**Background**

A toy brand wants a walking robot with lights and speech for children of five and up. It is a truck turned robot: a cab for a chest, road wheels at the shoulders and calves, a cannon for a right forearm, and an axe in the left hand that the child can take out. The maker is a plastics moulder with its own toolroom. Few of its tools can have side-acting cores, and assembly is by hand with simple tools.

**Goals**

- Stand 300 mm tall, within 3 mm, and be no more than 220 mm wide with the arms hanging.
- Weigh no more than 850 g with cells.
- At one press, walk, flash and speak. The eyes, the chest and the cannon light up.
- Walk forward on a smooth, hard floor at 40 mm/s or more, with both legs visibly striding, and without falling over.
- Let a child pose the arms by hand. Each shoulder swings from hanging to straight up, and each elbow bends by at least 80 degrees. An arm held out level with the axe stays there.

**Constraints**

- 60,000 robots a year.
- Supply from three AA cells (IEC LR6, up to 14.5 mm across and 50.5 mm long), 4.5 V in all. The robot draws no more than 2.7 W while it runs.
- A child will hold a leg while the robot walks, or force it by hand. Neither may break the drive.
- The cells lie behind a cover that opens only with a tool, and any screw stays with the cover.
- No sharp points or edges. The robot must pass EN 71-1 and EN 62115.

The designer's answer:

**What the walk and the child ask for**

I budget 665 g. The pieces as drawn add up to an estimated 730 g, so I use 7.2 N of weight for loads. The cases that size the robot are the walk, a held or forced leg, a knock on one foot, and an arm held out level with the axe.

**Walking without balancing**

1. **The feet never lift.** The feet stand 76 mm apart, with their inner edges 14 mm from the middle. A robot that lifts its feet must carry its weight more than 14 mm sideways at every step, which needs another driven motion. Here each foot has two rollers that turn only forward. The foot that is pushed back grips while the other rolls ahead.

2. **Gravity pawls make the rollers one-way.** Each acetal roller has a ten-tooth ratchet and a ribbed TPE tyre, 12 mm across. A rib in the foot stops each pawl at 15 degrees, so it cannot topple when the robot is laid down.

3. **A parallelogram keeps the soles level.** The legs swing 5.9 degrees each way. With a rigid ankle, one of two axles 42 mm apart would rise 42 × tan 5.9° = 4.3 mm. A second link, 18 mm in front of the leg's pivots and also 125 mm long, prevents that.

**One motor, two legs, and a hand that holds one**

4. **One motor drives two opposed cranks.** The motor (0.9 W), eight LEDs at up to 15 mA (0.54 W) and the speaker (0.5 W) take 1.94 W. A second motor of this rating would make 2.84 W, above the limit, and would not keep the legs in step. The crankshaft's flat lets the cranks go on only half a turn apart.

5. **The ratio is 97.2:1.** The stages are 10:24, 10:30, 10:30 and 10:45, module 0.5, in acetal. At 6,000 rpm the cranks turn at 62 rpm. A throw of 3 mm, 29 mm above the hip, moves each foot 2 × 3 × 125/29 = 25.9 mm. The body gains that twice a turn, or 53 mm/s.

6. **The torque is ample.** The body rises 0.66 mm twice a turn, which takes up to 4.8 N mm. Friction on the roller axles takes about 3.6 × 0.2 × 1/6 × 25.9 = 3 N mm more. The motor gives 0.6 mN m × 97.2 × 0.65 = 38 N mm.

7. **A clutch protects the gears.** The last wheel is loose on its shaft, and a 12 to 14.5 N spring presses it onto 16 face teeth. Greased, it jumps at about 77 N mm, twice the motor's 38 N mm. In mid-stride the crank pin then carries 77/3 = 26 N, 2.2 mm from its root: 9 MPa in a 4 mm pin.

8. **The thigh has its own stop.** At the end of a stride the crank is in line with the push, and the clutch feels nothing. The link's eye therefore lies in a slot of the thigh, whose ends stop a leg that is forced further out. A leg forced back from there meets neither stop nor clutch: the acetal pin yields at about 65 × 6.28/2.2 = 186 N, which is only 186 × 29/125 = 43 N at the foot. Before release, the thigh's rigid lever must be replaced by one that gives way on a spring before pin or lever is strained, and legs must be forced by hand at both ends of the stride. That spring has still to be worked out: it must hold the 26 N of point 7, give way well below 186 N, and let the lever move 2 × 3 = 6 mm past the pin, from one end of the stride to the other. The model still has the rigid lever.

9. **The hip and link shafts are hardened.** A 200 N knock under one foot acts 19.3 mm outside the shaft's seat. In a 4 mm shaft that gives 200 × 19.3/6.28 = 610 MPa, too much for mild steel. Both are 42CrMo4 at 42 HRC, which yields above 1,100 MPa.

**Cells, gearbox and shoulders in one chest**

10. **The cells lie across the back.** In the feet they would lower the weight, but only 11 mm is left beside the roller cheeks for a 14.5 mm cell. The bay in the chest is 57 × 46 mm. Springs press each cell with about 6 N.

11. **The gearbox stands in front of the cells.** The motor is upright above the gear train, and the two housing halves also hold the hip shafts. Leg loads thus go into one stiff box, held by four screws.

12. **The shoulder detents stand beside the bay.** The cab is 104 mm wide. The arm axes lie 70.5 mm from the middle, and the wheel guards reach 96 mm.

**Arms that stay where they are put**

13. **The shoulders click.** An arm of about 60 g, with its centre near 60 mm, and a 20 g axe near 122 mm need 59 N mm. A friction joint would lose its hold as it wears. A sprung plunger presses with 12.7 N into notches with 30 degree flanks at 12 mm, which gives 88 N mm before friction. There are 24 notches, 15 degrees apart.

14. **The elbows and swivels rub.** They carry less, so a squeezed O-ring holds each. The elbow fork's width sets a 20% squeeze, whatever the screw's torque.

15. **The axe snaps into the fist.** Two prongs catch below it and let go at a pull of about 10 N, an estimate. A square shank keeps the axe from turning. All blade points are rounded to 2.2 mm.

**Shells, lights and leads**

16. **Shells part in halves and are screwed.** Snap fits would save time, but would make repair harder. One screw, 2.6 × 8 mm, serves 51 places. Most walls are 1.6 to 1.8 mm.

17. **One board sits behind the belly button.** The button presses a switch on it. Every lead to the board has a keyed plug. Leads that leave the front shell have about a turn of slack, so they are plugged in with the shells 100 mm apart. A shelf and a hood keep them off the cranks.

**Making**

- Shells, feet, links and housing: moulded ABS, with 1.5 degrees of draft on most outer faces and 0.6 on ribs. Only the foot needs side cores, for its pins.
- Gears, clutch, cranks, rollers, pawls and detent wheels: moulded acetal. Plungers: PA6.
- Eye lens, belly lights and button: SAN. Windscreens, cannon tip and axe: PC, which is tougher.
- Crankshaft: C45 wire, cropped and given its flat in a header. Link pins: C10C.
- Cell contacts: stamped DC01, nickel plated. Light diffusers: die-cut PET film. Springs: coiled from spring wire.
- Bought: motor, speaker, switches, plugs, LEDs, O-rings, dowel pins, cells and screws.

**Assembly**

1. Build the feet with their rollers and pawls, then the legs. Load shafts, gears and motor into the right housing half, close it, press on the left crank and hang the legs.
2. Build the head, the arms and the front shell with its lights and board.
3. Lay the back shell open side up. Fit contacts, switch, detents and gearbox.
4. Lay in the arms, screw their caps down, and lay in the head.
5. Plug in the front, close it, add the collar and drive six screws from behind.
6. Fit cells, door and axe.

For service, the same six screws open the torso.

**Check against the brief**

- Height 300 mm: met, 300 to 300.7 mm through a stride.
- Width 220 mm: met, 192 mm.
- Mass 850 g: met on the estimate of 730 g; to be weighed.
- One press, lights and speech: the switch, speaker and LEDs in eyes, chest and cannon are in place. The sound and timer chip and the drivers are not in the model yet; the board must be laid out with them, then tested.
- Speed 40 mm/s: to be tested. Each half turn can lose 3.8 mm before a pawl catches and 0.9 mm in the crank slots, which leaves 44 mm/s with 4.5 V at the motor. The polarity diode and part-used cells lower that, so the speed at the motor's real voltage has to be worked out.
- Striding legs: met, each foot moves 25.9 mm.
- No falls: to be tested, with the arms in several poses.
- Three AA cells: height and length met, as 3 × 14.5 = 43.5 mm goes into 46 mm, and a 50.5 mm cell leaves 5.1 mm for its spring. The depth is not settled: 14.6 mm up to the door's ribs leaves only 0.1 mm, which moulding tolerance can use up, so the ribs must be made lower.
- Shoulder and elbow travel: met with the swivels straight, −30 to 210 and 0 to 90 degrees. A swivelled arm can meet the body sooner.
- Arm held level with the axe: met at the shoulder on estimated masses; elbow and swivel friction to be tested.
- 2.7 W: to be tested; 1.94 W before driver losses.
- Held or forced leg: not met for a leg forced back from the end of its stride (point 8); the rest is to be tested. The clutch depends on its grease, and dry it jumps only at about 110 N mm.
- Cover and screw: met. The screw's thread stays behind a tapped web in the door.
- 60,000 a year: suits moulding, but 54 screws in all are much hand work, which I accept for repair.
- EN 71-1, sharp points and edges included, and EN 62115: to be tested.

The soles clear the floor by only 0.9 mm, so carpet will stop the robot. The links are sized for the robot's weight on one toe, not for a drop onto it. EN 71-1 has a drop test, so this stays open: the link and its pins must be worked out for that load before release, and made stronger if they fall short.

design.py (build123d, millimetres) builds the pieces and their assembly, and ends with product, the parts list, where each made piece names the folder of its shop programs. Its other words: bodies: what moves as one, the first standing still; joins: how the copies of a body hold; joints: a tree, each at 0 in the pose drawn; stops: copies that meet at the end of a range; loops: pins that close a linkage; couples: gears, screws, belts and cables; followers: pushed along until they touch; rolls: how it runs on the floor; springs: their two ends; cables: drawn only; order: each copy with the way it comes from, and how far; show: about six seconds of the product at work; along: threaded on before the wire is fixed; limbs: a latch, tab or flap that bends as part of its piece; yearly: how many are made in a year; spec: the ratings, loads, sizes and flows of such a product; drives: what moves each axis; tools: tool points with their payload. Part 1 of 4:

FILE: design.py
"""A walking toy robot, 300 high, on three AA cells. It faces -y; its own left is +x."""

import math
from functools import cache

from build123d import *


# Moulding
WALL = 1.8
DRAFT = 1.5
RIB = 1.3
FINE = 0.6  # draft of ribs, posts and bores
PLAY = 0.2  # between moulded faces that run on each other
BLEND = 1.2  # radius on the creases of the shells
LINE_W, LINE_DEPTH = 0.7, 0.4  # panel lines
GATE_ROOM = 0.5  # a flat or notch for the vestige of a gate that lies in a close seat

# Screwed seams: 2.6 tapping screws, from a well of one half into a post of the other
SCREW_D, SCREW_L = 2.6, 8
PILOT_D, POST_D, CLEAR_D, WELL_D, WELL_FLOOR, SPIGOT = 2.1, 5.2, 2.9, 5.8, 1.6, 1
LED_HOLE = 3.1  # takes a 3 mm (T-1) LED

# Skeleton
HIP_Y, HIP_Z, LEG, LINK_GAP = 9, 145, 125, 18
ANKLE_Z, LINK_Y = HIP_Z - LEG, HIP_Y - LINK_GAP
CRANK_RISE, THROW = 29, 3
CRANK_Z = HIP_Z + CRANK_RISE
LEG_X, FOOT_X = 30, 38
ARM_X, SHOULDER_Z, UPPER_ARM = 70.5, 243, 51.5
SWING = math.degrees(math.asin(THROW / CRANK_RISE))
ELBOW_RANGE = 0, 90

STRIDE = math.degrees(math.atan(THROW / CRANK_RISE))
RAISE = {1: 0, -1: 15}
SWIVEL = {1: 6.5, -1: 17}
BEND = {1: 54, -1: 52.5}
LIFT = LEG * (1 - math.cos(math.radians(STRIDE)))


# ---------------------------------------------------------------- Features
# An outline is a list of corners (u, v) or (u, v, radius) in one of three views; heights run along -y, +x and +z.

FRONT, SIDE, TOP = Plane.XZ, Plane.YZ, Plane.XY


def polar(r, degrees, about=(0, 0)):
    return about[0] + r * math.cos(math.radians(degrees)), about[1] + r * math.sin(math.radians(degrees))


def flipped(outline):
    return [(-u, *rest) for u, *rest in reversed(outline)]


def both(half):
    """A symmetric outline from its right half."""
    return half + flipped([corner for corner in half if corner[0]])


def moved(outline, du, dv):
    return [(u + du, v + dv, *rest) for u, v, *rest in outline]


def oblong(u0, u1, v0, v1, r=0):
    return [(u0, v0, r), (u1, v0, r), (u1, v1, r), (u0, v1, r)]


def ngon(r, sides, about=(0, 0), start=0):
    return [polar(r, start + 360 * k / sides, about) for k in range(sides)]


def turns(outline):
    """Each corner with its radius, the directions into and out of it, and the angle between them."""
    points = [Vector(*corner[:2]) for corner in outline]
    for k, (p, corner) in enumerate(zip(points, outline)):
        a, b = (p - points[k - 1]).normalized(), (points[(k + 1) % len(points)] - p).normalized()
        yield p, corner[2] if len(corner) > 2 else 0, a, b, math.atan2(a.cross(b).Z, a.dot(b))


def inset(outline, by):
    """The outline with every side moved inward; its corner radii follow."""
    corners = list(turns(outline))
    by *= math.copysign(1, sum(corner[4] for corner in corners))
    out = []
    for p, r, a, b, angle in corners:
        q = p + Vector(-a.Y - b.Y, a.X + b.X) * (by / (1 + a.dot(b)))
        r = r and r - by * math.copysign(1, angle)
        out.append((q.X, q.Y, r if r > 0.05 else 0))
    return out


def bends(outline):
    """Each corner as the start, middle, end and centre of its arc, and the arc's angle."""
    for p, r, a, b, angle in turns(outline):
        start, end = p - a * (r * math.tan(abs(angle) / 2)), p + b * (r * math.tan(abs(angle) / 2))
        centre = start + Vector(-a.Y, a.X) * math.copysign(r, angle)
        yield start, centre + (p - centre).normalized() * r if r else p, end, centre, math.degrees(angle) if r else 0


def sketch(view, outline, height=0):
    """The outline as a face."""
    arcs, edges = list(bends(outline)), []
    for (start, middle, end, _, angle), following in zip(arcs, arcs[1:] + arcs[:1]):
        if angle:
            edges.append(Edge.make_three_point_arc(start, middle, end))
        if (following[0] - end).length > 1e-6:
            edges.append(Edge.make_line(end, following[0]))
    return view.offset(height) * Face(Wire(edges))


def flat(*points):
    return Face(Wire.make_polygon(points))


def pad(view, outline, a, b, draft=DRAFT, edge=0):
    """The outline extruded from height a to height b, narrowing by the draft; edge rounds its far rim."""
    high = inset(outline, abs(b - a) * math.tan(math.radians(draft)))
    low = [(*corner[:2], 0) if not top[2] else corner for corner, top in zip(outline, high)]
    below, above = list(bends(low)), list(bends(high))
    up, down, faces = Vector(0, 0, b), Vector(0, 0, a), [sketch(TOP, low, a), sketch(TOP, high, b)]
    for k, (p, q) in enumerate(zip(below, above)):
        if (p[0] - below[k - 1][2]).length > 1e-6:
            faces.append(flat(below[k - 1][2] + down, p[0] + down, q[0] + up, above[k - 1][2] + up))
        if p[4]:
            faces.append(Face.revolve(Edge.make_line(p[0] + down, q[0] + up), abs(p[4]), Axis(p[3], (0, 0, p[4]))))
    solid = Solid(Shell(faces))
    if edge:
        solid = solid.fillet(edge, [e for e in solid.edges() if abs(e.center().Z - b) < 1e-6])
    return view * solid


def slab(view, outline, a, b):
    """A straight extrusion."""
    return Solid.extrude(sketch(view, outline, a), view.z_dir * (b - a))


def spot(view, at, height):
    return view.from_local_coords((*at[:2], height))


def turned(profile, origin, way, seam=None):
    """A profile of (radius, height) revolved about the line from origin along way."""
    radial = Vector(seam) if seam else Plane(origin, z_dir=way).x_dir
    view = Plane(origin, radial, radial.cross(Vector(way)))
    return Solid.revolve(sketch(view, profile), 360, Axis(origin, way))


def peg(view, at, d, a, b, draft=DRAFT, lead=0):
    """A round pad from height a to height b; lead chamfers its far end."""
    length, tip = abs(b - a), d / 2 - abs(b - a) * math.tan(math.radians(draft))
    end = [(tip, length - lead), (tip - lead, length)] if lead else [(tip, length)]
    return turned([(0, 0), (d / 2, 0), *end, (0, length)], spot(view, at, a), view.z_dir * (b - a) / length)


def bore(view, at, d, a, b, lead=0.3, draft=0):
    """A hole from its mouth at height a to height b, with a lead-in."""
    length, r = abs(b - a), d / 2
    profile = [(0, -0.2), (r + lead + 0.2, -0.2), (r, lead), (r - length * math.tan(math.radians(draft)), length), (0, length)]
    return turned(profile, spot(view, at, a), view.z_dir * (b - a) / length)


def socket(view, outline, a, b, lead=0.4):
    """The tool for a straight hole of any outline, from its mouth at height a to height b, with a lead-in."""
    way = math.copysign(1, b - a)
    return fused(pad(view, inset(outline, -lead - 0.2), a - way * 0.2, a + way * lead, 45), slab(view, outline, a + way * lead, b))


def tapered(view, at, d, a, b, lead=0.3):
    """A cored hole that has its size at height b, and opens with the draft toward its mouth at height a."""
    return bore(view, at, d + 2 * abs(b - a) * math.tan(math.radians(FINE)), a, b, lead, FINE)


def ribbed(r, crest, width, stations, a, b, tip=0.4):
    """The profile of a cylinder from a to b with a bead (or, below r, a groove) at each station."""
    rise, out = abs(crest - r), [(0, a - tip), (r, a)]
    for s in stations:
        nose, soft = width / 2 - 0.3 * rise, min(0.9 * rise, 0.9 * (width / 2 - 0.3 * rise))
        out += [(r, s - width / 2), (crest, s - nose, soft), (crest, s + nose, soft), (r, s + width / 2)]
    return out + [(r, b), (0, b + tip)]


def facet(p, q, r, out):
    """The plane through three points, facing toward out."""
    normal = (Vector(q) - Vector(p)).cross(Vector(r) - Vector(p))
    return Plane(p, z_dir=normal * math.copysign(1, normal.dot(Vector(out))))


def reflected(plane, axis=0):
    flip = lambda v: tuple(-c if k == axis else c for k, c in enumerate(v))
    return Plane(flip(plane.origin), z_dir=flip(plane.z_dir))


def paired(*planes):
    return [*planes, *map(reflected, planes)]


def trimmed(solid, planes, wall=0):
    """What lies behind all the planes."""
    for plane in planes:
        solid = solid.split(plane.offset(-wall), Keep.BOTTOM)
    return solid


def blended(core, r, seam, way=1):
    """A core grown by r, which rounds its creases, and cut off at the seam."""
    return core.offset_3d(None, r).split(seam, Keep.TOP if way > 0 else Keep.BOTTOM)


def hull(view, outline, depth, planes=(), wall=0, past=0, draft=DRAFT, seam=0, r=0):
    """The body of a half shell: a pad from its seam, cut by facets, its creases rounded by r. With wall, the room inside it, which runs past the seam."""
    way = math.copysign(1, depth - seam)
    past = past or (1 if wall else 0)
    if r > wall + 0.3:
        return blended(hull(view, outline, depth, planes, r, past + r + 1, draft, seam), r - wall, view.offset(seam - way * past), way)
    grown = inset(outline, wall - past * math.tan(math.radians(draft)))
    return trimmed(pad(view, grown, seam - way * past, depth - way * wall, draft), planes, wall)


def onto(view, plane, at, lift=0):
    """Where a point of the view falls on the plane."""
    p = spot(view, at, 0)
    return p + view.z_dir * (((plane.origin - p).dot(plane.z_dir) + lift) / view.z_dir.dot(plane.z_dir))


def relief(view, plane, outline, height, bevel=0.25, root=0.2):
    """A raised panel on a facet, or with a negative height the tool for a sunk one. Its flanks draw along the view."""
    low = [onto(view, plane, corner, -math.copysign(root, height)) for corner in outline]
    high = [onto(view, plane, corner, height) for corner in inset(outline, bevel)]
    return Solid(Shell([flat(*low), flat(*high), *[flat(low[k - 1], low[k], high[k], high[k - 1]) for k in range(len(low))]]))


def stroke(line, width=LINE_W):
    """The outline of a line of that width."""
    points = [Vector(*p) for p in line]
    ways = [(q - p).normalized() for p, q in zip(points, points[1:])]
    sides = [Vector(-a.Y - b.Y, a.X + b.X) * (width / 2 / (1 + a.dot(b))) for a, b in zip(ways[:1] + ways, ways + ways[-1:])]
    return [tuple(p + s)[:2] for p, s in zip(points, sides)] + [tuple(p - s)[:2] for p, s in zip(points, sides)][::-1]


def score(view, plane, line):
    """The tool for a panel line."""
    return relief(view, plane, stroke(line), -LINE_DEPTH, 0.15)


def stud(view, plane, at, d, height):
    """A domed rivet head on a facet."""
    r = (d * d / 4 + height * height) / (2 * height)
    ball = Solid.make_sphere(r, Plane(onto(view, plane, at) - plane.z_dir * (r - height), z_dir=plane.z_dir))
    return ball.split(plane.offset(-min(0.2, (r - height) / 2)), Keep.TOP)


def mirrored(*solids):
    """The features and their twins on the other side."""
    return [*solids, *[solid.mirror(SIDE) for solid in solids]]


def twin(piece):
    """A left-hand piece's mirror image, for the right side."""
    with BuildPart() as part:
        add(piece)
        mirror(about=SIDE, mode=Mode.REPLACE)
    return part.part


def fused(first, *others):
    return first.fuse(*others).clean() if others else first


def within(body, *features):
    """The features, cut back to a body."""
    return [solid for feature in features for solid in (feature & body).solids()]


def post(view, at, top, root, d=POST_D, hole=PILOT_D):
    """A cored screw post with a lead-in."""
    length = abs(root - top)
    taper = length * math.tan(math.radians(FINE))
    profile = [(hole / 2 + 0.3, 0), (d / 2 - 0.3, 0), (d / 2, 0.3), (d / 2 + taper, length), (hole / 2 - taper, length), (hole / 2, 0.3)]
    return turned(profile, spot(view, at, top), view.z_dir * (root - top) / length)


def well(view, at, top, root, spigot=SPIGOT):
    """The tower that a screw is driven down, with a socket that pilots it on the post."""
    way = math.copysign(1, root - top)
    return peg(view, at, WELL_D + 2 * RIB, top - way * spigot, root, -FINE)


def well_bore(view, at, top, root):
    length, r = abs(root - top), POST_D / 2 + 0.1
    profile = [(0, -SPIGOT - 0.1), (r + 0.3, -SPIGOT - 0.1), (r, -0.5), (r, 0), (CLEAR_D / 2, 0), (CLEAR_D / 2, WELL_FLOOR), (WELL_D / 2, WELL_FLOOR),
               (WELL_D / 2 + length * math.tan(math.radians(FINE)), length), (0, length)]
    return turned(profile, spot(view, at, top), view.z_dir * (root - top) / length)


def cut(*tools):
    add(list(tools), mode=Mode.SUBTRACT)


# ---------------------------------------------------------------- Torso

FORWARD, BACKWARD, UP, DOWN = (0, -1, 0), (0, 1, 0), (0, 0, 1), (0, 0, -1)
CAB_X, DECK_Z = 52, 259.5
CAB = both([(15.5, 215), (23, 210), (50.5, 213.5, 2), (CAB_X, 226), (CAB_X, DECK_Z)])
TOWER = [(15, 250), (CAB_X, 250), (CAB_X, 262, 5), (48, 266, 5), (28, 269, 2), (15, 254.5)]
BELLY = both([(29, 168), (31.5, 179), (42.5, 208), (44, 222)])
PELVIS = both([(19, 142.5), (44, 148.5, 1.5), (44, 158), (39, 176, 4), (30, 178.4)])
CODPIECE = both([(8.5, 131.5, 2), (14, 135.5, 2), (18, 147), (17.5, 158), (15.2, 166.4), (8.6, 172.4)])
BELLY_Y, BACK_Y = 29, 27.5  # depth in front of and behind the seam

SCREEN_FACE = facet((14, -48, 227), (51, -41.5, 227), (14, -45, 255), FORWARD)
GRILLE_FACE = facet((0, -48.9, 222), (9, -48.9, 222), (0, -45.4, 255), FORWARD)
LAMP_FACE = facet((19, -47.8, 220.5), (52, -41.4, 226), (23, -41, 210.5), FORWARD)
CHIN_FACE = facet((0, -48.9, 221.5), (9, -48.9, 221.5), (0, -41, 215), FORWARD)
DECK_FACE = facet((0, -46, 255), (9, -46, 255), (0, -19, 259.3), (0, 0, 1))
VENT_FACE = facet((20, -43.5, 257.5), (52, -38, 257.5), (28, -27.5, 268), FORWARD)
WING_FACE = facet((51.5, -41.4, 227), (51.5, -38.5, 255), (58, -30.5, 247), FORWARD)
BELLY_FACE = FRONT.offset(BELLY_Y)
FLANK_FACE = facet((19, -BELLY_Y, 205), (13, -BELLY_Y, 179), (43, -23.5, 205), FORWARD)
HIP_FACE = facet((35, -BELLY_Y, 150), (35, -BELLY_Y, 170), (44, -22, 150), FORWARD)
COD_FACE = facet((0, -39.5, 158), (7, -39.5, 158), (0, -36.5, 133), FORWARD)
LADDER_FACE = facet((0, -39.5, 158), (7, -39.5, 158), (0, -33, 173), FORWARD)
COD_SIDE = facet((7.2, -39.5, 158), (8.2, -36.5, 133), (17, -30, 150), FORWARD)
BACK_FACE = Plane((0, BACK_Y, 0), z_dir=BACKWARD)
BACK_BEVELS = [facet((44, BACK_Y, 220), (44, BACK_Y, 250), (CAB_X, 20, 220), BACKWARD), facet((0, BACK_Y, 258), (9, BACK_Y, 258), (0, 16, 269), BACKWARD)]

FRAME = [(19.8, 221.5), (44.7, 226), (50.6, 233), (50.6, 249.8), (45.2, 255.3), (13, 254.3), (10, 249), (14, 227)]
FRAME_W, FRAME_T, FRAME_SEAT, PANE_T = 4.2, 2.3, 0.5, 1.2
WING = [(50.6, 226.2), (57.6, 238), (57.6, 256), (54.6, 261.2), (49.4, 261.2), (50.6, 253)]
LAMPS, LAMP_D = [(29, 217), (39, 218.6)], 6.4
GRILLE_Z, GRILLE_PITCH, GRILLE_ROWS = 223, 3.8, 6
VENT_FRAME = [(24, 258.5), (49.3, 258.5), (49.7, 263.2), (31.3, 266.1), (27.8, 264)]
DECK_PLATE = both([(12, 254), (12, 256.4), (8, 258.1)])
DECK_PLATE_FRONT = [FRONT.offset(42.5), *paired(facet((5, -42.5, 255), (5, -42.5, 258), (12, -39, 255), FORWARD))]
HIP_PLATE = [(18.8, 162.3), (21.5, 164.5), (26, 162), (34.3, 163.6), (34.3, 154), (25.2, 151), (21.2, 152), (19.7, 156), (20.7, 159)]
VENT, VENT_CELLS = [(25.5, 259), (49, 259), (49.5, 262.8), (31.5, 265.5)], 6
BUTTON_Z, BUTTON_D, RING_D = 183, 14, 25
LADDER = both([(5, 160), (8.3, 172.4), (6, 175)])
V_PLATE = both([(4, 193), (14.3, 214.6)])
HOSE = (8.8, 191.5), (19, 216)
PIPE = [(9, 179), (18.5, 170.5), (28.5, 171.5)]
COLUMN_Z = 195.5, 214.6
FIN_PEGS, TRIM_PEGS, PEG_D = [(19.3, 187), (30, 203.6)], [(-9.5, 211), (9.5, 211)], 2.4
COLUMN_LED, PIPE_LED, PIPE_PEG = (0, 207), (31, 171.5), (19, 171.6)

# Inside
TORSO_SCREWS = [((s * x, z), top) for x, z, top in ((34, 260.3, 16), (35, 211, 8), (30, 163, 8)) for s in (1, -1)]
NECK = 15  # across the flats of the head's neck
JOURNAL_D, STUB_D, DETENT_X, DETENT_T = 16, 11.4, 39.7, 6  # a shoulder's two bearings; the inner face and the width of its detent wheel
CAP_X, CAP_Y, CAP_W, CAP_T, CAP_SPAN = 35.7, 5.4, 7.4, 2, 8.7  # the cap over the inner bearing, on two posts
CAP_SCREWS = [(CAP_X, SHOULDER_Z + s * CAP_SPAN) for s in (1, -1)]
PLUNGER_X, PLUNGER_W, PLUNGER_Y, PLUNGER_FLOOR = DETENT_X + DETENT_T / 2, 6.6, 12.6, 23.2
BLOCK_X, BLOCK_H = 38, 4.9  # the block round the plunger, which also stops the arm
SHELF_Z, SHELF_T, SHELF_X = 204.6, 1.1, 13.3  # the shelf that keeps the slack of the leads in the cab, away from the levers
NOTCH_X, NOTCH_W, NOTCH_Y = 24, 2.6, {1: 16, -1: 11}  # its notches hold the leads two abreast
SPEAKER_Z, SPEAKER_D, SPEAKER_Y, SPEAKER_T = 234, 27, 42, 5
BRACKET_SCREWS, BRACKET_Y, SCREEN_LED = [(-9, 250.5), (9, 250.5)], 35, (30, 239)
BOARD_W, BOARD_H, BOARD_R, BOARD_T, BOARD_Y, BOARD_SCREWS = 45, 36, 1.5, 1.6, 20, [(-12, 0), (12, 0)]
CELL_D, CELL_L, CELL_PITCH, BAY_Z, CELL_Y = 14.3, 50.3, 15, 229, 22.3
BAY_L, BAY_H, BAY_FLOOR, BAY_Y, DOOR_T = 57, 46, 15, 31, 1.6  # bay for three IEC LR6 (AA) cells
BAY = oblong(-BAY_L / 2, BAY_L / 2, BAY_Z - BAY_H / 2, BAY_Z + BAY_H / 2)
DOOR_X, HUMP_X = 29.8, 32
DOOR = oblong(-DOOR_X, DOOR_X, BAY_Z - 33, BAY_Z + BAY_H / 2 - 0.1, 1.5)
DOOR_SCREW, DOOR_TABS, TAB_W, TAB_L = (0, BAY_Z - 29), (-14, 14), 6, 2
DOOR_BOSS, DOOR_SEAT, DOOR_WEB = 6.4, 33.8, 1.4  # the boss that cages the screw, the seat of its head, and the tapped web under it
DOOR_SCREW_D, DOOR_SCREW_L, DOOR_THREAD, DOOR_WAIST = 2.5, 10, 4, 1.8
CONTACT_X, CONTACT_T, CONTACT_W, CONTACT_H, DIMPLE_D, DIMPLE_H = BAY_L / 2, 0.3, 11, 13, 2.4, 0.8
CONTACT_SLOT, CLAW_T, CLAW_H, CLAW_LAP = 0.7, 1.1, 8, 1.5
TAG_X, TAG_W, TAG_L, TAG_HOLE, TAG_BEND = 2.6, 3, 6, 1.2, 0.3
CONTACTS = [(1, -1, 1), (-1, 1, 1), (-1, -0.5, 2), (1, 0.5, 2)]  # end of the bay, middle in cell pitches, cells that it meets
CELLS = [(-1, 1), (0, -1), (1, 1)]  # height in cell pitches, and the end at which the plus pole lies
SWITCH_Z, SWITCH_Y, SWITCH_HOLES, SWITCH_TRAVEL = 191.5, 21.2, 15, 3
INSERT_D, INSERT_L = 3.5, 4  # seat of an M2.5 heat-set insert
MOUNTS, MOUNT_Y = [(s * 16.5, z) for s in (1, -1) for z in (196, 232)], 5.5
MOUNT_T = 2
BOX_Y = 15.4  # half the depth of the gear housing's lower end


def torso_body(front, wall=0.0, past=0):
    """Cab, shoulder towers, belly, pelvis and codpiece of one half, as one solid."""
    def part(outline, planes):
        return hull(FRONT, outline, 55 if front else -40, planes, wall, past, r=BLEND)
    if front:
        cab = part(CAB, [GRILLE_FACE, CHIN_FACE, DECK_FACE, *paired(SCREEN_FACE, LAMP_FACE)])
        tower, belly = part(TOWER, [SCREEN_FACE, VENT_FACE]), part(BELLY, [BELLY_FACE, *paired(FLANK_FACE)])
        seat = [peg(FRONT, (0, BUTTON_Z), RING_D + 0.4 + 2 * wall, BELLY_Y - wall, 45, -DRAFT), pad(FRONT, inset(LADDER, -0.2 - wall), BELLY_Y - wall, 45, -DRAFT)]
        codpiece = part(CODPIECE, [COD_FACE, LADDER_FACE, *paired(COD_SIDE)]).cut(*seat)
        return fused(cab, *mirrored(tower), belly, part(PELVIS, [BELLY_FACE, *paired(HIP_FACE)]), *codpiece.solids())
    side, top = BACK_BEVELS
    rump = facet((0, BACK_Y, 152), (9, BACK_Y, 152), (0, 19, 132), BACKWARD)
    bevel = facet((24, BACK_Y, 179), (35, BACK_Y, 208), (31.5, 20, 179), BACKWARD)
    hip = facet((37, BACK_Y, 150), (37, BACK_Y, 170), (44, 21, 150), BACKWARD)
    r = DOOR_BOSS / 2 + 0.3
    way_out = pad(FRONT, inset(oblong(-r, r, BAY_Z - 45, DOOR_SCREW[1] + r, r), -wall), wall - BACK_Y, -35, -DRAFT)
    hump = hull(FRONT, oblong(-HUMP_X, HUMP_X, BAY_Z - 34, BAY_Z + 27.5, 2.5), -BAY_Y, wall=wall, seam=-20).cut(way_out)
    return fused(part(CAB, [BACK_FACE, top, *paired(side)]), *mirrored(part(TOWER, [BACK_FACE, side, top])), part(BELLY, [BACK_FACE, *paired(bevel)]),
                 part(PELVIS, [BACK_FACE, rump, *paired(hip)]), part(CODPIECE, [BACK_FACE, rump]), hump)


def torso_openings(way):
    """The seats of neck and shoulders, and the ways for the legs."""
    neck = pad(FRONT, oblong(-NECK / 2 - 0.1, NECK / 2 + 0.1, 254, 264), -way, way * (NECK / 2 + 0.1))
    shoulder = peg(SIDE, (0, SHOULDER_Z), JOURNAL_D + PLAY, 48, 54, 0)
    leg = trimmed(pad(FRONT, oblong(12, 42.1, 139, 153), -way, 26.5 if way > 0 else -19.5, FINE), [HIP_FACE], WALL + 0.1)
    return [neck, *mirrored(shoulder, leg)]


def cradle(way):
    """Two ribs that brace the gear housing at the hips"""
    return mirrored(pad(FRONT, oblong(6, 6 + RIB, HIP_Z, HIP_Z + 8), way * (BOX_Y + 0.05), way * 45, -FINE))


def shelf(way):
    """One half of the shelf beside the gear housing, with its notch for the leads"""
    plate = pad(FRONT, oblong(SHELF_X, CAB_X if way > 0 else BAY_L / 2 + 1, SHELF_Z, SHELF_Z + SHELF_T), way * 0.2, 30 if way > 0 else WALL - 0.2 - BAY_FLOOR, -FINE)
    notch = pad(FRONT, oblong(NOTCH_X - NOTCH_W / 2, NOTCH_X + NOTCH_W / 2, SHELF_Z - 2, SHELF_Z + 4), way * NOTCH_Y[way], -way, -DRAFT)
    return mirrored(plate.cut(notch))


def cab_details():
    """Grille, vents and panel lines of the cab's left side."""
    edge = lambda z: 11.3 - (z - GRILLE_Z) * 0.13
    rows = [GRILLE_Z + k * GRILLE_PITCH for k in range(GRILLE_ROWS)]
    tools = [relief(FRONT, GRILLE_FACE, [(1, z), (edge(z), z), (edge(z + 3), z + 3), (1, z + 3)], -0.7) for z in rows]
    tools += [pad(FRONT, oblong(1.6, edge(z) - 1.1, z + 1.3, z + 2.5), 50, 43) for z in rows[:-1]]
    along = lambda a, b, t: (a[0] + (b[0] - a[0]) * t, a[1] + (b[1] - a[1]) * t)
    for k in range(VENT_CELLS):
        a, b = (k + 0.1) / VENT_CELLS, (k + 0.85) / VENT_CELLS
        tools.append(relief(FRONT, VENT_FACE, [along(*VENT[:2], a), along(*VENT[:2], b), along(VENT[3], VENT[2], b), along(VENT[3], VENT[2], a)], -0.8))
    tools += [score(FRONT, LAMP_FACE, [(44.6, 223.5), (45.2, 215)]), score(FRONT, LAMP_FACE, [(46, 219.6), (49.6, 220.4)])]
    tools.append(relief(FRONT, VENT_FACE, VENT_FRAME, -0.35, 0.15))
    tools += [relief(FRONT, COD_SIDE, [(9.5, 156.5), (14, 155), (11.3, 164.5)], -0.7), score(FRONT, COD_SIDE, [(8.8, 150), (14.8, 153)])]
    return tools


def belly_details():
    """The left hip's plate and rib, and the blocks that show between the fins."""
    raised = [relief(FRONT, BELLY_FACE, HIP_PLATE, 0.5), stud(FRONT, BELLY_FACE.offset(0.5), (29.7, 155), 1.4, 0.4), relief(FRONT, HIP_FACE, oblong(38.6, 40.4, 151, 158.5), 0.8)]
    for k in range(3):
        for x in (22 + 3 * k, 25.8 + 3 * k):
            z = FIN_Z + (k - 0.5) * FIN_PITCH + FIN_RISE * (x - 25)
            raised.append(relief(FRONT, FLANK_FACE, [(x, z - 0.85), (x + 3.1, z - 0.35), (x + 3.1, z + 1.35), (x, z + 0.85)], 0.7))
    return raised


def wing():
    """The door mirror at the cab's corner."""
    # A thin land runs back from it to the seam, so that it draws
    body = trimmed(pad(FRONT, WING, 0, 45, FINE), [WING_FACE])
    flank = facet((CAB_X + 0.1, 0, 230), (CAB_X + 0.1, 0, 250), (CAB_X + 0.55, -42, 230), (1, 0, 0))
    blade = body.cut(trimmed(slab(FRONT, oblong(50, 60, 220, 265), -1, 45), [WING_FACE.offset(-2.2)]).split(flank, Keep.TOP))
    panels = [relief(FRONT, WING_FACE, outline, 0.6) for outline in (oblong(52.4, 55.2, 241, 246.5), [(52.4, 248), (53.8, 248), (55.2, 252), (55.2, 256), (52.4, 256)], [(52.4, 236), (54.6, 239.5), (52.4, 239.5)])]
    rail = relief(FRONT, WING_FACE, stroke([(52.8, 232), (56.5, 238.3), (56.5, 255.6)], 1.1), 0.7)
    return fused(blade, *panels, rail, *[relief(FRONT, WING_FACE, oblong(55.6, 57.15, z, z + 1.3), 1.1, 0.2, 0.3) for z in (245, 249.4, 253.8)])


@cache
def make_torso_front():
    (x0, z0), (x1, z1) = HOSE
    hose_way, hose_length = Vector(x1 - x0, 0, z1 - z0).normalized(), math.dist(*HOSE)
    with BuildPart() as part:
        add(torso_body(True))
        hose = turned(ribbed(3.2, 3.7, 1.6, (4.5, 10, 15.5, 21), 1.8, hose_length), (x0, 0.9 - BELLY_Y, z0), hose_way, BACKWARD)
        add(mirrored(hose))
        add(mirrored(wing(), *[trimmed(peg(FRONT, at, LAMP_D + 2.4, 35, 50), [LAMP_FACE.offset(0.4)]) for at in LAMPS]))
        add([relief(FRONT, COD_FACE, both([(4.4, 144), (6, 149.5), (6.4, 156.8)]), 0.5), *[relief(FRONT, COD_FACE, oblong(-3.2, 3.2, z, z + 1.2), 0.5) for z in (134, 136, 138, 140)]])
        add([stud(FRONT, GRILLE_FACE, (x, 252.2), 1.6, 0.4) for x in (-6.8, -4, 4, 6.8)])
        add([relief(FRONT, GRILLE_FACE, stroke(line, w), 0.35, 0.15, 0.4) for line, w in (([(-11.9, GRILLE_Z), (-8.9, 245.9), (8.9, 245.9), (11.9, GRILLE_Z)], 0.9), ([(0, GRILLE_Z), (0, 245.6)], 1.5))])
        add([trimmed(relief(FRONT, DECK_FACE, DECK_PLATE, 0.35, 0.1), DECK_PLATE_FRONT), *mirrored(*belly_details())])
        cut(torso_body(True, WALL, 20))
        cut(*mirrored(*cab_details()), relief(FRONT, COD_FACE.offset(0.5), both([(0, 149), (4.2, 155.5)]), -0.5), score(FRONT, GRILLE_FACE, [(-9, 253), (-6, 247.8), (6, 247.8), (9, 253)]))
        cut(score(FRONT, GRILLE_FACE, [(-8, 253.8), (-2.8, 253.8), (-1.8, 252), (1.8, 252), (2.8, 253.8), (8, 253.8)]))
        cut(*mirrored(relief(FRONT, SCREEN_FACE, inset(FRAME, -0.3), -FRAME_SEAT, 0.2, 0.5), pad(FRONT, inset(FRAME, FRAME_W - 0.3), 52, 35)))
        # Posts, shelf and speaker seat
        inner = [post(FRONT, at, top, 50) for at, top in TORSO_SCREWS] + [post(FRONT, at, BRACKET_Y, 50) for at in BRACKET_SCREWS]
        inner += [post(FRONT, (x, BUTTON_Z + z), BOARD_Y, 30) for x, z in BOARD_SCREWS]
        inner += [pad(FRONT, oblong(x - RIB / 2, x + RIB / 2, SPEAKER_Z + z - 1.5, SPEAKER_Z + z + 1.5), SPEAKER_Y, 50, -FINE) for x, z in ((0, 12), (0, -11.5), (-12.5, 0), (12.5, 0))]
        add(within(torso_body(True, 1.1), *inner, *cradle(1), *shelf(1)))
        cut(*torso_openings(1), peg(FRONT, (0, BUTTON_Z), 4.6, 30, 26), peg(FRONT, COLUMN_LED, LED_HOLE, 31, 24, 0), *mirrored(peg(FRONT, PIPE_LED, LED_HOLE, 31, 24, 0)))
        cut(*[peg(FRONT, at, PEG_D + 0.1, 31, 26, 0) for at in TRIM_PEGS], *mirrored(*[peg(FRONT, at, PEG_D + 0.1, 31, 22, 0) for at in [*FIN_PEGS, PIPE_PEG]]))
        cut(*mirrored(*[peg(FRONT, at, LAMP_D + 0.1, 52, 36, 0) for at in LAMPS]))
    return part.part


def contact_half(cells):
    return (CONTACT_W + (cells - 1) * CELL_PITCH) / 2


def contact_seat(end, middle, cells):
    """The tools for a contact's slot behind two claws, and for the slit in the floor that its tags pass."""
    z, half, top = BAY_Z + middle * CELL_PITCH, contact_half(cells), -BAY_FLOOR - CLAW_H - 1
    slot = [(CONTACT_X, half + PLAY), (CONTACT_X - CONTACT_SLOT, half + PLAY), (CONTACT_X - CONTACT_SLOT, half - CLAW_LAP), (CONTACT_X - 3, half - CLAW_LAP)]
    slot = [(end * x, z + v) for x, v in slot] + [(end * x, z - v) for x, v in reversed(slot)]
    reach = TAG_X + TAG_W / 2 + PLAY
    return [pad(FRONT, slot, -BAY_FLOOR, top, -FINE), slab(FRONT, oblong(end * (CONTACT_X - 0.9), end * CONTACT_X, z - reach, z + reach), -10, -BAY_FLOOR)]


def shoulder_seat():
    """The left shoulder's inner bearing between the posts of its cap, which are cored from behind, and the plunger's block."""
    saddle = pad(FRONT, oblong(CAP_X - 0.7, CAP_X + 0.7, SHOULDER_Z - CAP_SPAN + 2, SHOULDER_Z + CAP_SPAN - 2), -2, -30, -FINE)
    block = pad(FRONT, oblong(BLOCK_X, CAB_X + 2, SHOULDER_Z - BLOCK_H, SHOULDER_Z + BLOCK_H), -PLUNGER_Y, -30, -FINE)
    web = pad(FRONT, stroke([(CAP_X - 0.25, CAP_SCREWS[0][1] + 1.3), (CAP_X - 1, CAP_SCREWS[0][1] + 5.2)], 4.4), CAP_Y - 1.5, -30, -FINE)  # to the screw well above
    posts = [solid for at in CAP_SCREWS for solid in (post(FRONT, at, CAP_Y, -30), peg(FRONT, at, 3, CAP_Y - SCREW_L, -30, 0))]
    return [saddle.cut(peg(SIDE, (0, SHOULDER_Z), STUB_D + PLAY, 30, 40, 0)), block, web, *posts]


def plunger_pocket():
    r, x = (PLUNGER_W + PLAY) / 2, PLUNGER_X + PLUNGER_W / 2 + 1.4
    guide = oblong(PLUNGER_X - r, PLUNGER_X + r, SHOULDER_Z - r, SHOULDER_Z + r)
    return [pad(FRONT, guide, -PLUNGER_FLOOR, 1 - PLUNGER_Y, -0.5), pad(FRONT, inset(guide, -0.6), 0.2 - PLUNGER_Y, -PLUNGER_Y - 0.4, 45),
            pad(FRONT, oblong(x, x + 2.2, SHOULDER_Z - 3, SHOULDER_Z + 3), 1 - PLUNGER_Y, -19.4, FINE)]


@cache
def make_torso_back():
    """With the cell bay, the switch, the shoulders' inner bearings and detent pockets, and the gearbox posts"""
    with BuildPart() as part:
        add(torso_body(False))
        rim = oblong(0.4 - HUMP_X, HUMP_X - 0.4, BAY_Z - 31, BAY_Z + 27)
        add(pad(FRONT, [*rim[:2], *softened(rim[2:], 2.2)], -BAY_Y, -BAY_Y - DOOR_T).cut(pad(FRONT, oblong(-DOOR_X - 0.25, DOOR_X + 0.25, BAY_Z - 40, BAY_Z + BAY_H / 2 + 0.25), -BAY_Y + 1, -BAY_Y - 3, 0)))
        cut(torso_body(False, WALL, 20))
        inner = [well(FRONT, at, top, -35) for at, top in TORSO_SCREWS] + [post(FRONT, at, -MOUNT_Y, -BAY_FLOOR if at[1] > 210 else -35) for at in MOUNTS]
        inner += [post(FRONT, (s * SWITCH_HOLES / 2, SWITCH_Z), -SWITCH_Y, -30, 4.2, 1.7) for s in (1, -1)]
        inner += [pad(FRONT, inset(BAY, -WALL + 0.2), WALL - BAY_FLOOR, -35, -FINE), peg(FRONT, DOOR_SCREW, 2 * INSERT_D, INSERT_L + 2.5 - BACK_Y, -35, -FINE)]
        inner += mirrored(*shoulder_seat(), pad(FRONT, oblong(29.5, 33, 208.5, 213.5), -BAY_FLOOR + 1, -35, -FINE))
        add(within(torso_body(False, 1.1, 20), *inner, *cradle(-1), *shelf(-1)))
        cut(pad(FRONT, BAY, -BAY_FLOOR, -BAY_Y - 0.01, -FINE), *torso_openings(-1), *[well_bore(FRONT, at, top, -36) for at, top in TORSO_SCREWS])
        claws = oblong(CONTACT_X - CONTACT_SLOT - CLAW_T - 0.1, CONTACT_X + 1, BAY_Z - BAY_H / 2 - 1, BAY_Z + BAY_H / 2 + 1)
        add(mirrored(pad(FRONT, claws, 0.5 - BAY_FLOOR, -BAY_FLOOR - CLAW_H, FINE)))
        cut(*[tool for contact in CONTACTS for tool in contact_seat(*contact)])
        add([pad(FRONT, oblong(-20, 20, z - 1.2, z + 1.2), 0.5 - BAY_FLOOR, -BAY_FLOOR - 3.5, 10) for z in (BAY_Z - CELL_PITCH / 2, BAY_Z + CELL_PITCH / 2)])
        top = BAY_Z + BAY_H / 2
        cut(*[pad(FRONT, oblong(x - TAB_W / 2 - 0.4, x + TAB_W / 2 + 0.4, top - 1, top + TAB_L + 0.4), -10, 0.1 - BAY_Y, FINE) for x in DOOR_TABS])
        cut(peg(FRONT, DOOR_SCREW, INSERT_D, -33, INSERT_L + 1.2 - BACK_Y, 0), *[peg(FRONT, (s * SWITCH_HOLES / 2, SWITCH_Z), 1.75, -SWITCH_Y + 0.1, -SWITCH_Y - 5.2, 0.5) for s in (1, -1)])
        cut(slab(FRONT, oblong(-2 - SWITCH_TRAVEL / 2, 2 + SWITCH_TRAVEL / 2, SWITCH_Z - 1.9, SWITCH_Z + 1.9), -24, -29))
        cut(*mirrored(*plunger_pocket(), *[peg(FRONT, at, CLEAR_D, CAP_Y - SCREW_L - WELL_FLOOR, -30, -FINE) for at in CAP_SCREWS]))
    return part.part


@cache
def make_shoulder_cap():
    """Holds an arm down on its plunger before the torso is shut; about the shoulder's axis"""
    r, posts = CAP_W / 2, [(0, s * CAP_SPAN) for s in (1, -1)]
    with BuildPart() as part:
        add(pad(FRONT, oblong(-r, r, -CAP_SPAN - r, CAP_SPAN + r, r), CAP_Y - SPIGOT, CAP_Y + CAP_T))
        cut(peg(SIDE, (0, 0), STUB_D + PLAY, -5, 5, 0), *[bore(FRONT, at, POST_D + 0.1, CAP_Y - SPIGOT, CAP_Y, 0.2) for at in posts], *[peg(FRONT, at, CLEAR_D, 0, 9, 0) for at in posts])
    return part.part


@cache
def make_cell_door(tapped=True):
    """Slides up under the rim of the bay, and is screwed shut. Undone, the screw's thread lies in the boss, behind the tapped web, and stays there"""
    top = BAY_Z + BAY_H / 2
    with BuildPart() as part:
        add(pad(FRONT, DOOR, -BAY_Y, -BAY_Y - DOOR_T, edge=0.5))
        add([slab(FRONT, oblong(x - TAB_W / 2, x + TAB_W / 2, top - 2.5, top + TAB_L), -BAY_Y + 1.4, -BAY_Y + 0.2) for x in DOOR_TABS])
        add([slab(FRONT, oblong(x - TAB_W / 2, x + TAB_W / 2, top - 2.5, top - 0.1), -BAY_Y + 0.2, -BAY_Y - 0.5) for x in DOOR_TABS])
        add([pad(FRONT, oblong(x - 0.6, x + 0.6, BAY_Z - 19, BAY_Z + 19), -BAY_Y - 0.2, -BAY_Y + 1.4) for x in (-20, 20)])
        add([pad(FRONT, oblong(-7, 7, z, z + 1.2), 0.2 - BAY_Y - DOOR_T, -BAY_Y - DOOR_T - 0.5, 15) for z in (BAY_Z + 9, BAY_Z + 12, BAY_Z + 15)])
        add([peg(FRONT, DOOR_SCREW, DOOR_BOSS, -BAY_Y - 0.2, -BACK_Y), peg(FRONT, DOOR_SCREW, DOOR_BOSS, 0.2 - BAY_Y - DOOR_T, -DOOR_SEAT, 10)])
        cut(tapered(FRONT, DOOR_SCREW, CLEAR_D, -BACK_Y, DOOR_WEB - DOOR_SEAT))
        if tapped:
            cut(peg(FRONT, DOOR_SCREW, DOOR_SCREW_D, -30, -35, 0))
    return part.part


def contact_outline(cells):
    """The plate with its two tags, laid flat."""
    half, inner, outer = contact_half(cells), TAG_X - TAG_W / 2, TAG_X + TAG_W / 2
    return both([(inner, 0), (inner, -TAG_L, 0.8), (outer, -TAG_L, 0.8), (outer, 0), (half, 0, 0.4), (half, CONTACT_H, 1)])


def dimples(cells):
    return [((k - (cells - 1) / 2) * CELL_PITCH, CELL_Y - BAY_FLOOR) for k in range(cells)]


@cache
def make_contact(cells, fitted=True):
    """A plate that stands on the bay's floor at y = 0. A dimple meets a plus pole, or centres a spring.
    The tags are folded under the floor once it is in; one tag of an end contact stays straight for its lead"""
    r, t = DIMPLE_D / 2, CONTACT_T
    with BuildPart() as part:
        add(slab(TOP, contact_outline(cells), 0, t))
        add([peg(TOP, at, 2 * (r + DIMPLE_H), t, t + DIMPLE_H, 45) for at in dimples(cells)])
        cut(*[peg(TOP, at, 2 * (r + DIMPLE_H), 0, DIMPLE_H, 45) for at in dimples(cells)])
        if cells == 1:
            cut(peg(TOP, (-TAG_X, TAG_W / 2 - TAG_L), TAG_HOLE, -1, 1, 0))
        start = TAG_BEND - WALL
        end = t + TAG_BEND + TAG_L + start - math.pi / 2 * (TAG_BEND + t / 2)
        for x in (TAG_X, -TAG_X)[:cells] if fitted else ():
            u0, u1 = x - TAG_W / 2, x + TAG_W / 2
            cut(slab(TOP, oblong(u0 - 0.1, u1 + 0.1, -TAG_L - 1, start), -1, 1))
            fold = slab(SIDE, [(start, 0), (-WALL - t, 0, TAG_BEND + t), (-WALL - t, end), (-WALL, end), (-WALL, t, TAG_BEND), (start, t)], u0, u1)
            add(fold & slab(FRONT, [(u0, -1), (u1, -1), (u1, end, 0.8), (u0, end, 0.8)], 0, 5))
    return part.part


# ---------------------------------------------------------------- Torso trim

def screen_plane(side, lift=0.0):
    """The facet that a windscreen's seat is sunk in, moved out by lift."""
    plane = SCREEN_FACE if side > 0 else reflected(SCREEN_FACE)
    return Plane(onto(FRONT, plane, (side * 30, 239)) + plane.z_dir * lift, Vector(0, 0, 1).cross(plane.z_dir), plane.z_dir)


def on_screen(outline):
    return [tuple(screen_plane(1).to_local_coords(onto(FRONT, SCREEN_FACE, corner)))[:2] for corner in outline]


def softened(outline, r):
    return [(*corner[:2], r) for corner in outline]


@cache
def make_screen_frame(side):
    if side < 0:
        return twin(make_screen_frame(1))
    outline = on_screen(FRAME)
    middle = inset(outline, FRAME_W / 2)
    with BuildPart() as part:
        add(pad(TOP, softened(outline, 2), 0, FRAME_T, 12, 0.6))
        cut(pad(TOP, softened(inset(outline, FRAME_W), 1), 0.5, FRAME_T + 0.5, -15), pad(TOP, softened(inset(outline, 2.3), 1), -0.1, PANE_T))
        for k, count in ((0, 3), (2, 2), (4, 5), (6, 2)):
            (u0, v0, _), (u1, v1, _) = middle[k], middle[k + 1]
            add([stud(TOP, TOP.offset(FRAME_T), (u0 + (u1 - u0) * (n + 0.5) / count, v0 + (v1 - v0) * (n + 0.5) / count), 1.7, 0.45) for n in range(count)])
    return part.part


TRACES = [[(-9, 9), (-9, 3), (-6, 1), (-6, -3)], [(-11, -2), (-8.5, -4), (-8.5, -8)], [(1, 10), (-1.5, 5.5), (-4, 5.5)], [(6, 9), (6, 1), (4, 0), (4, -8)],
          [(9, 9), (9, 2), (11.5, 1)], [(7, -7), (7, -2.5), (12, -2.5)], [(7.5, 9.5), (7.5, 3.5)], [(-2, -1), (-2, -4)], [(-4.5, -8.5), (-4.5, -10.5)], [(1.5, -2), (1.5, -8.5)]]


@cache
def make_screen(side):
    if side < 0:
        return twin(make_screen(1))
    outline = inset(on_screen(FRAME), 2.4)
    edge = max(corner[0] for corner in outline) - GATE_ROOM
    with BuildPart() as part:
        add(pad(TOP, softened(outline, 1), 0, PANE_T))
        cut(pad(TOP, oblong(edge, edge + 2, -20, 20), 0, PANE_T, -DRAFT))
        add([relief(TOP, TOP.offset(PANE_T), stroke(line), 0.2, 0.15) for line in TRACES])
    return part.part


DIFFUSER_T = 0.2


def diffuser_outline():
    return softened(inset(on_screen(FRAME), 2.4), 2)


@cache
def make_diffuser():
    """Frosted film that spreads the light behind a windscreen"""
    with BuildPart() as part:
        add(slab(TOP, diffuser_outline(), -DIFFUSER_T / 2, DIFFUSER_T / 2))
    return part.part


LAMP_BAR, LAMP_BAR_W, LAMP_BAR_T = [(29, 217.4), (43.5, 219.8)], 4.4, 1.3


@cache
def make_cab_lamp(side):
    """Two ribbed lenses, cut to the slope of the bumper."""
    if side < 0:
        return twin(make_cab_lamp(1))
    face, back = LAMP_FACE.offset(0.8), LAMP_FACE.offset(-WALL - LAMP_BAR_T)
    with BuildPart() as part:
        for x, z in LAMPS:
            y = -onto(FRONT, LAMP_FACE, (x, z)).Y
            add(trimmed(peg(FRONT, (x, z), LAMP_D + 0.05, y - 7, y + 5, FINE), [face]).split(back, Keep.TOP))
            add([relief(FRONT, face, oblong(x + u - 0.45, x + u + 0.45, z - v, z + v), 0.25, 0.2) for u, v in ((-1.5, 2.1), (0, 2.7), (1.5, 2.1))])
        # The bar that joins them is cemented behind the bumper, and sets their depth and angle; the lenses are cored
        add(relief(FRONT, back, stroke(LAMP_BAR, LAMP_BAR_W), LAMP_BAR_T, 0.05, 0))
        cut(*[trimmed(peg(FRONT, at, 2.4, 32, 52), [face], 1.6) for at in LAMPS])
    return part.part


RING_H, PLATE_T, BUTTON_FLANGE = 9.5, 1.3, 5


@cache
def make_belly_trim():
    """The button's ring, with the plate behind the column above it and the ladder below."""
    centre, r = spot(FRONT, (0, BUTTON_Z), BELLY_Y), RING_D / 2
    with BuildPart() as part:
        add(turned([(0, 0), (r, 0), (r - 0.3, 4, 6), (9, RING_H, 1), (0, RING_H)], centre, FORWARD))
        add(pad(FRONT, V_PLATE, BELLY_Y, BELLY_Y + PLATE_T))
        add(mirrored(relief(FRONT, FRONT.offset(BELLY_Y + PLATE_T), stroke([(5, 197.5), (11, 209.5), (11, 214)], 1.2), 0.6)))
        add(trimmed(pad(FRONT, LADDER, BELLY_Y, 42), [LADDER_FACE.offset(-0.2)]))
        cut(*[score(FRONT, LADDER_FACE.offset(-0.2), [(-x, z), (x, z)]) for x, z in ((4.6, 162.4), (5.2, 164.8), (5.9, 167.2), (6.5, 169.6))])
        cut(trimmed(pad(FRONT, both([(3.7, 161.6), (6, 169.8)]), BELLY_Y - 1, 42), [LADDER_FACE], 1.9))
        cut(turned([(0, -1), (r - 1.7, -1), (r - 2, 3), (9, BUTTON_FLANGE), (BUTTON_D / 2 + PLAY, BUTTON_FLANGE), (BUTTON_D / 2 + PLAY + 0.1, 11), (0, 11)], centre, FORWARD))
        add([peg(FRONT, polar(10, a, (0, BUTTON_Z)), 2.2, BELLY_Y + 5.5, BELLY_Y + 8.6, 4, 0.4) for a in range(30, 390, 60)])
        add([peg(FRONT, at, PEG_D, BELLY_Y + 0.2, BELLY_Y - WALL, 0, 0.3) for at in TRIM_PEGS])
        cut(peg(FRONT, COLUMN_LED, LED_HOLE + 0.3, 28, 32, 0), peg(FRONT, (0, COLUMN_Z[0] + 2.5), PEG_D + 0.1, 28, 32, 0))
    return part.part


TACT_H, TACT_TRAVEL, BUTTON_GAP = 5, 0.3, 0.5  # the gap keeps the button off the switch at rest


@cache
def make_button():
    stem = BOARD_Y + TACT_H + BUTTON_GAP - BELLY_Y
    r, low = BUTTON_D / 2, BUTTON_FLANGE - 1.3
    with BuildPart() as part:
        add(turned([(0, stem), (1.7, stem), (2, stem + 0.3), (2.1, 8.3), (r - 1.6, 8.1), (r - 1.4, low), (r + 1.5, low), (r + 1.5, BUTTON_FLANGE), (r, BUTTON_FLANGE),
                    (r - 0.1, RING_H, 0.5), (0, RING_H + 0.5)], (0, 0, 0), (0, 0, 1)))
        flutes = [(1.7 * k, math.sqrt((r - 1) ** 2 - (1.7 * k) ** 2)) for k in range(-3, 4)]
        cut(*[pad(TOP, oblong(x - 0.2, x + 0.2, -y, y), RING_H - 0.15, 11, -20) for x, y in flutes])
    return part.part


@cache
def make_column():
    low, high = COLUMN_Z
    foot, face = spot(FRONT, (0, 0), BELLY_Y + PLATE_T), FRONT.offset(BELLY_Y + PLATE_T)
    with BuildPart() as part:
        add(turned(ribbed(4.8, 6.6, 2.5, (203, 206.4, 209.8, 213.1), 201.6, high - 0.2, 0.2), foot, (0, 0, 1), BACKWARD))
        add(turned(ribbed(2.8, 3.9, 1.5, (low + 1.2,), low + 0.4, 203, 0.2), foot, (0, 0, 1), BACKWARD))
        split(bisect_by=face, keep=Keep.TOP)
        cut(turned([(0, 203), (3.2, 203.3), (3.2, high - 2), (0, high - 1.7)], foot, (0, 0, 1), BACKWARD))
        add(peg(FRONT, (0, low + 2.5), PEG_D, BELLY_Y + PLATE_T + 0.2, BELLY_Y + 0.1, 0, 0.3))
    return part.part


@cache
def make_pipe(side):
    if side < 0:
        return twin(make_pipe(1))
    start, knee, end = [spot(FRONT, at, BELLY_Y) for at in PIPE]
    way, r = (end - knee).normalized(), 4.3
    path = Wire.make_polygon([start, knee, end], close=False)
    path = path.fillet_2d(12, [path.vertices().sort_by(Axis.X)[1]])
    with BuildPart() as part:
        add(Solid.sweep(Face(Wire.make_circle(r, Plane(start, BACKWARD, knee - start))), path))
        add(turned([(0, -1.6), (5, -1.3), (5.1, 0), (5.7, 0.3, 0.3), (5.7, 3.6, 0.5), (4.4, 4), (4.4, 9.4, 4), (0, 9.6)], end, way, BACKWARD))
        add(turned([(0, 4), (r + 0.5, 4.3), (r + 0.5, 6), (0, 6.3)], start, (knee - start).normalized(), BACKWARD))
        cut(*[turned([(r + 0.4, -0.5), (r - 0.25, -0.1), (r - 0.25, 0.1), (r + 0.4, 0.5)], path @ t, path % t, BACKWARD) for t in (0.4, 0.52, 0.64, 0.76)])
        split(bisect_by=BELLY_FACE, keep=Keep.TOP)
        collar = end + way * 1.9
        add([peg(FRONT, (collar.X, collar.Z + v), 1.5, BELLY_Y + 3.6, BELLY_Y + h, 5, 0.3) for v, h in ((-3.2, 5.6), (0, 6.3), (3.2, 5.6))])
        cut(turned([(0, -0.4), (3, -0.2), (3, 7.6, 2.6), (0, 7.8)], end, way, BACKWARD), peg(FRONT, (0, BUTTON_Z), RING_D + 0.2, BELLY_Y - 1, 40, -DRAFT))
        add(peg(FRONT, PIPE_PEG, PEG_D, BELLY_Y + 0.2, BELLY_Y - WALL, 0, 0.3))
    return part.part


FIN_Z, FIN_PITCH, FIN_W, FIN_RISE, FIN_ENDS, FIN_H = 185.4, 8.7, 6.5, 0.16, (37.6, 41.3, 45.3), 3.7

@cache
def make_fins(side):
    """Three pipes that come round the flank and run into one collector."""
    if side < 0:
        return twin(make_fins(1))
    view = Plane(FLANK_FACE.origin, Vector(0, 0, 1).cross(FLANK_FACE.z_dir), FLANK_FACE.z_dir)
    height = lambda k, edge, x: FIN_Z + k * FIN_PITCH + edge * FIN_W / 2 + FIN_RISE * (x - 25)

    def root(k, edge, across):
        x = 25
        for _ in range(6):
            x = 16.5 + across * 3.45 + 0.35 * (height(k, edge, x) - 179)
        return x, height(k, edge, x)
    comb = [(13.4, 180, 2.8), (19.9, 178.8, 2.8)]
    for k, x in enumerate(FIN_ENDS):
        comb += [(*root(k, -1, 1), 0.3), (x - 0.5, height(k, -1, x - 0.5), 2.9), (x + 0.5, height(k, 1, x + 0.5), 2.9), (*root(k, 1, 1), 0.3) if k < 2 else (*root(k, 1, -1), 7)]
    with BuildPart() as part:
        add(pad(view, [(*tuple(view.to_local_coords(onto(FRONT, FLANK_FACE, c)))[:2], c[2]) for c in comb], 0, FIN_H, 16, 2.1))
        belly = hull(FRONT, BELLY, 40)
        for k, x in enumerate(FIN_ENDS):
            add(trimmed(peg(FRONT, (x - 3.2, height(k, 0, x - 3.2)), 5.2, 28, 5, 1.5, 1), [FLANK_FACE.offset(0.1)]).cut(belly))
        add([trimmed(peg(FRONT, at, PEG_D, 30, -onto(FRONT, FLANK_FACE, at).Y - 2.2, 0, 0.3), [FLANK_FACE.offset(0.2)]) for at in FIN_PEGS])
    return part.part


MAGNET_D, BRACKET_T = 14, 1.6


@cache
def make_speaker_clamp():
    """Holds the speaker on its seat, and an LED behind each windscreen"""
    x, z = SCREEN_LED
    with BuildPart() as part:
        add(pad(FRONT, both([(6, SPEAKER_Z - 9, 2), (11, z - 4), (x + 4, z - 4, 3), (x + 4, z + 4, 3), (13, z + 4), (13, 254, 3)]), BRACKET_Y, BRACKET_Y - BRACKET_T))
        add(peg(FRONT, (0, SPEAKER_Z), MAGNET_D + 2.6, BRACKET_Y - 0.2, SPEAKER_Y - SPEAKER_T + 0.9))
        cut(bore(FRONT, (0, SPEAKER_Z), MAGNET_D + 0.2, SPEAKER_Y - SPEAKER_T + 0.9, SPEAKER_Y - SPEAKER_T, 0.1), peg(FRONT, (0, SPEAKER_Z), MAGNET_D - 2, 39, 32))
        cut(*[peg(FRONT, at, CLEAR_D, 32, 36, 0) for at in BRACKET_SCREWS], *mirrored(peg(FRONT, SCREEN_LED, LED_HOLE, 32, 36, 0)))
    return part.part


# ---------------------------------------------------------------- Head

CHIN_Z, FACE_Y, EYE_Z = 263.5, 9, 280
MASK = both([(9.5, CHIN_Z + 0.2), (12.4, 270), (13.2, 284), (10, 288)])
EAR = [(7, 268.8), (19.2, 271), (20.6, 274), (20.6, 284), (19.2, 286.5), (7, 288.7)]
CREST = both([(4.4, 284), (4.2, 297), (2.8, 300)])
FACE_POCKET = both([(8.2, 261), (8.7, 275.8), (10.4, 276.6), (10.4, 283.3)])
EYE = [(2.5, 276), (10, 277.2), (10, 282.9), (2.5, 282.9)]
HEAD_SCREW = (0, 289)
GUN_AXIS = 1.6  # above its seat
GUN_SEAT = Plane((9.8, 0, 293.7), (math.cos(math.radians(36)), 0, -math.sin(math.radians(36))), (math.sin(math.radians(36)), 0, math.cos(math.radians(36))))


def helmet_body(way, wall=0.0):
    """Dome, ear pods, crest and neck of one half; the front has a mask with a pocket for the face."""
    out = (0, -way, 0)
    dome = turned([(0, CHIN_Z + wall), (11.5 - wall, CHIN_Z + 0.5 + wall), (15 - wall, 274, 20 - wall), (15 - wall, 293.5 - 0.7 * wall, 11 - wall), (0, 299 - wall)], (0, 0, 0), (0, 0, 1), (0, way, 0))
    dome = dome.split(FRONT.offset(-way * bool(wall)), Keep.TOP if way > 0 else Keep.BOTTOM)
    dome = trimmed(dome, [Plane(GUN_SEAT.origin, z_dir=GUN_SEAT.z_dir + Vector(out) * math.tan(math.radians(FINE)))], wall)
    ear = hull(FRONT, EAR, 7.5 * way, [facet((18.5, -7.5 * way, 275), (18.5, -7.5 * way, 283), (20.6, -4.5 * way, 280), out)], wall, r=0.9)
    crest = hull(FRONT, CREST, 16 * way, [facet((0, -15.6 * way, 288), (3, -15.6 * way, 288), (0, -13.6 * way, 295.5), out), facet((0, -13.6 * way, 295.5), (3, -13.6 * way, 295.5), (0, -4 * way, 299.8), out)], wall, r=0.9)
    neck = hull(FRONT, oblong(-NECK / 2, NECK / 2, 255.3 - 2 * wall, 268), NECK / 2 * way, wall=wall)
    if way < 0:
        return fused(dome, *mirrored(ear), crest, neck)
    mask = hull(FRONT, MASK, 17, [*paired(facet((0, -15.6, 284), (0, -15.6, 270), (11.9, -13.1, 284), out), facet((11.9, -13.1, 284), (11.9, -13.1, 272), (13.2, -7.5, 284), out)),
                                  facet((0, -15.6, 285.3), (3, -15.6, 285.3), (0, -12.5, 288), out)], wall, r=0.9)
    pocket = pad(FRONT, inset(FACE_POCKET, -wall), FACE_Y - wall, 20, -DRAFT)
    return max(fused(dome, *mirrored(ear), crest, neck, mask).cut(pocket).solids(), key=lambda solid: solid.volume)


@cache
def make_helmet(way):
    """way: 1 the front half, -1 the back half."""
    with BuildPart() as part:
        add(helmet_body(way))
        add(pad(FRONT, oblong(-NECK / 2 - 2.2, NECK / 2 + 2.2, 255.5, 257.3), 0, way * (NECK / 2 - 0.5)))
        add(mirrored(*[relief(FRONT, FRONT.offset(7.5) if way > 0 else Plane((0, 7.5, 0), z_dir=BACKWARD), oblong(14.8, 18, z, z + 4), 0.6) for z in (272.6, 277.1, 281.6)]))
        add(mirrored(*[pad(FRONT, oblong(20, 21.2, z, z + 1.1), 0, way * 3.5) for z in (278.4, 280.4, 282.4)]))
        cut(helmet_body(way, 1.6))
        cut(*mirrored(pad(FRONT, stroke([(4.8, 293.6), (8.5, 292.6), (10.5, 289.3), (13.6, 288.8)]), 3 * way, 17 * way, -DRAFT).cut(helmet_body(way, LINE_DEPTH))))
        if way > 0:
            crest_face = facet((0, -15.6, 288), (3, -15.6, 288), (0, -13.6, 295.5), FORWARD)
            cheek = facet((0, -15.6, 284), (0, -15.6, 270), (11.9, -13.1, 284), FORWARD)
            cut(relief(FRONT, crest_face, both([(2.5, 289), (1.7, 294)]), -0.5), *mirrored(score(FRONT, cheek, [(10.3, 275.3), (9.7, 268.8)])))
            add(within(helmet_body(1, 1), post(FRONT, HEAD_SCREW, 0, 17)))
            cut(*mirrored(slab(FRONT, inset(EYE, -0.1), 6.5, FACE_Y + 0.1)))
        else:
            add(within(fused(helmet_body(-1, 1), peg(FRONT, HEAD_SCREW, 9, 2, -2, 0)), well(FRONT, HEAD_SCREW, 0, -17)))
            cut(well_bore(FRONT, HEAD_SCREW, 0, -18))
        cut(peg(GUN_SEAT, (0, 0), PEG_D + 0.1, 1, -4.5, 0))
    return part.part


@cache
def make_face():
    cheeks = paired(facet((0, -17.8, 276), (0, -18.4, 266), (8.4, -14.2, 276), FORWARD))
    nose = facet((0, -17.6, 277), (2, -17.6, 277), (0, -14.6, 283), FORWARD)
    jaw = paired(facet((2.2, -19.3, 264), (2.2, -19.3, 268), (7.9, -16.6, 264), FORWARD))
    with BuildPart() as part:
        add(hull(FRONT, both([(7.2, CHIN_Z + 0.1), (8.15, 268), (8.5, 275.7), (2.15, 275.5), (2.15, 283.1)]), 20, [*cheeks, nose], seam=FACE_Y))
        add(hull(FRONT, both([(6.8, CHIN_Z + 0.4), (7.6, 267.8), (2.6, 266.4), (2.2, 268)]), 19.3, jaw, seam=14))
        cut(trimmed(pad(FRONT, both([(5.8, 265.2), (6.8, 274)]), FACE_Y - 1, 20), cheeks, 1.6))
        cut(*mirrored(*[score(FRONT, cheeks[0], line) for line in ([(3.2, 271.2), (6, 274)], [(3.8, 269.6), (6.6, 271.8)], [(0.5, 269.3), (3, 269.3)], [(0.6, 270.6), (0.6, 273.8)])]))
    return part.part


EYE_PLATE_Y, EYE_PLATE_T, EYE_X = FACE_Y - 1.6, 1.2, 6
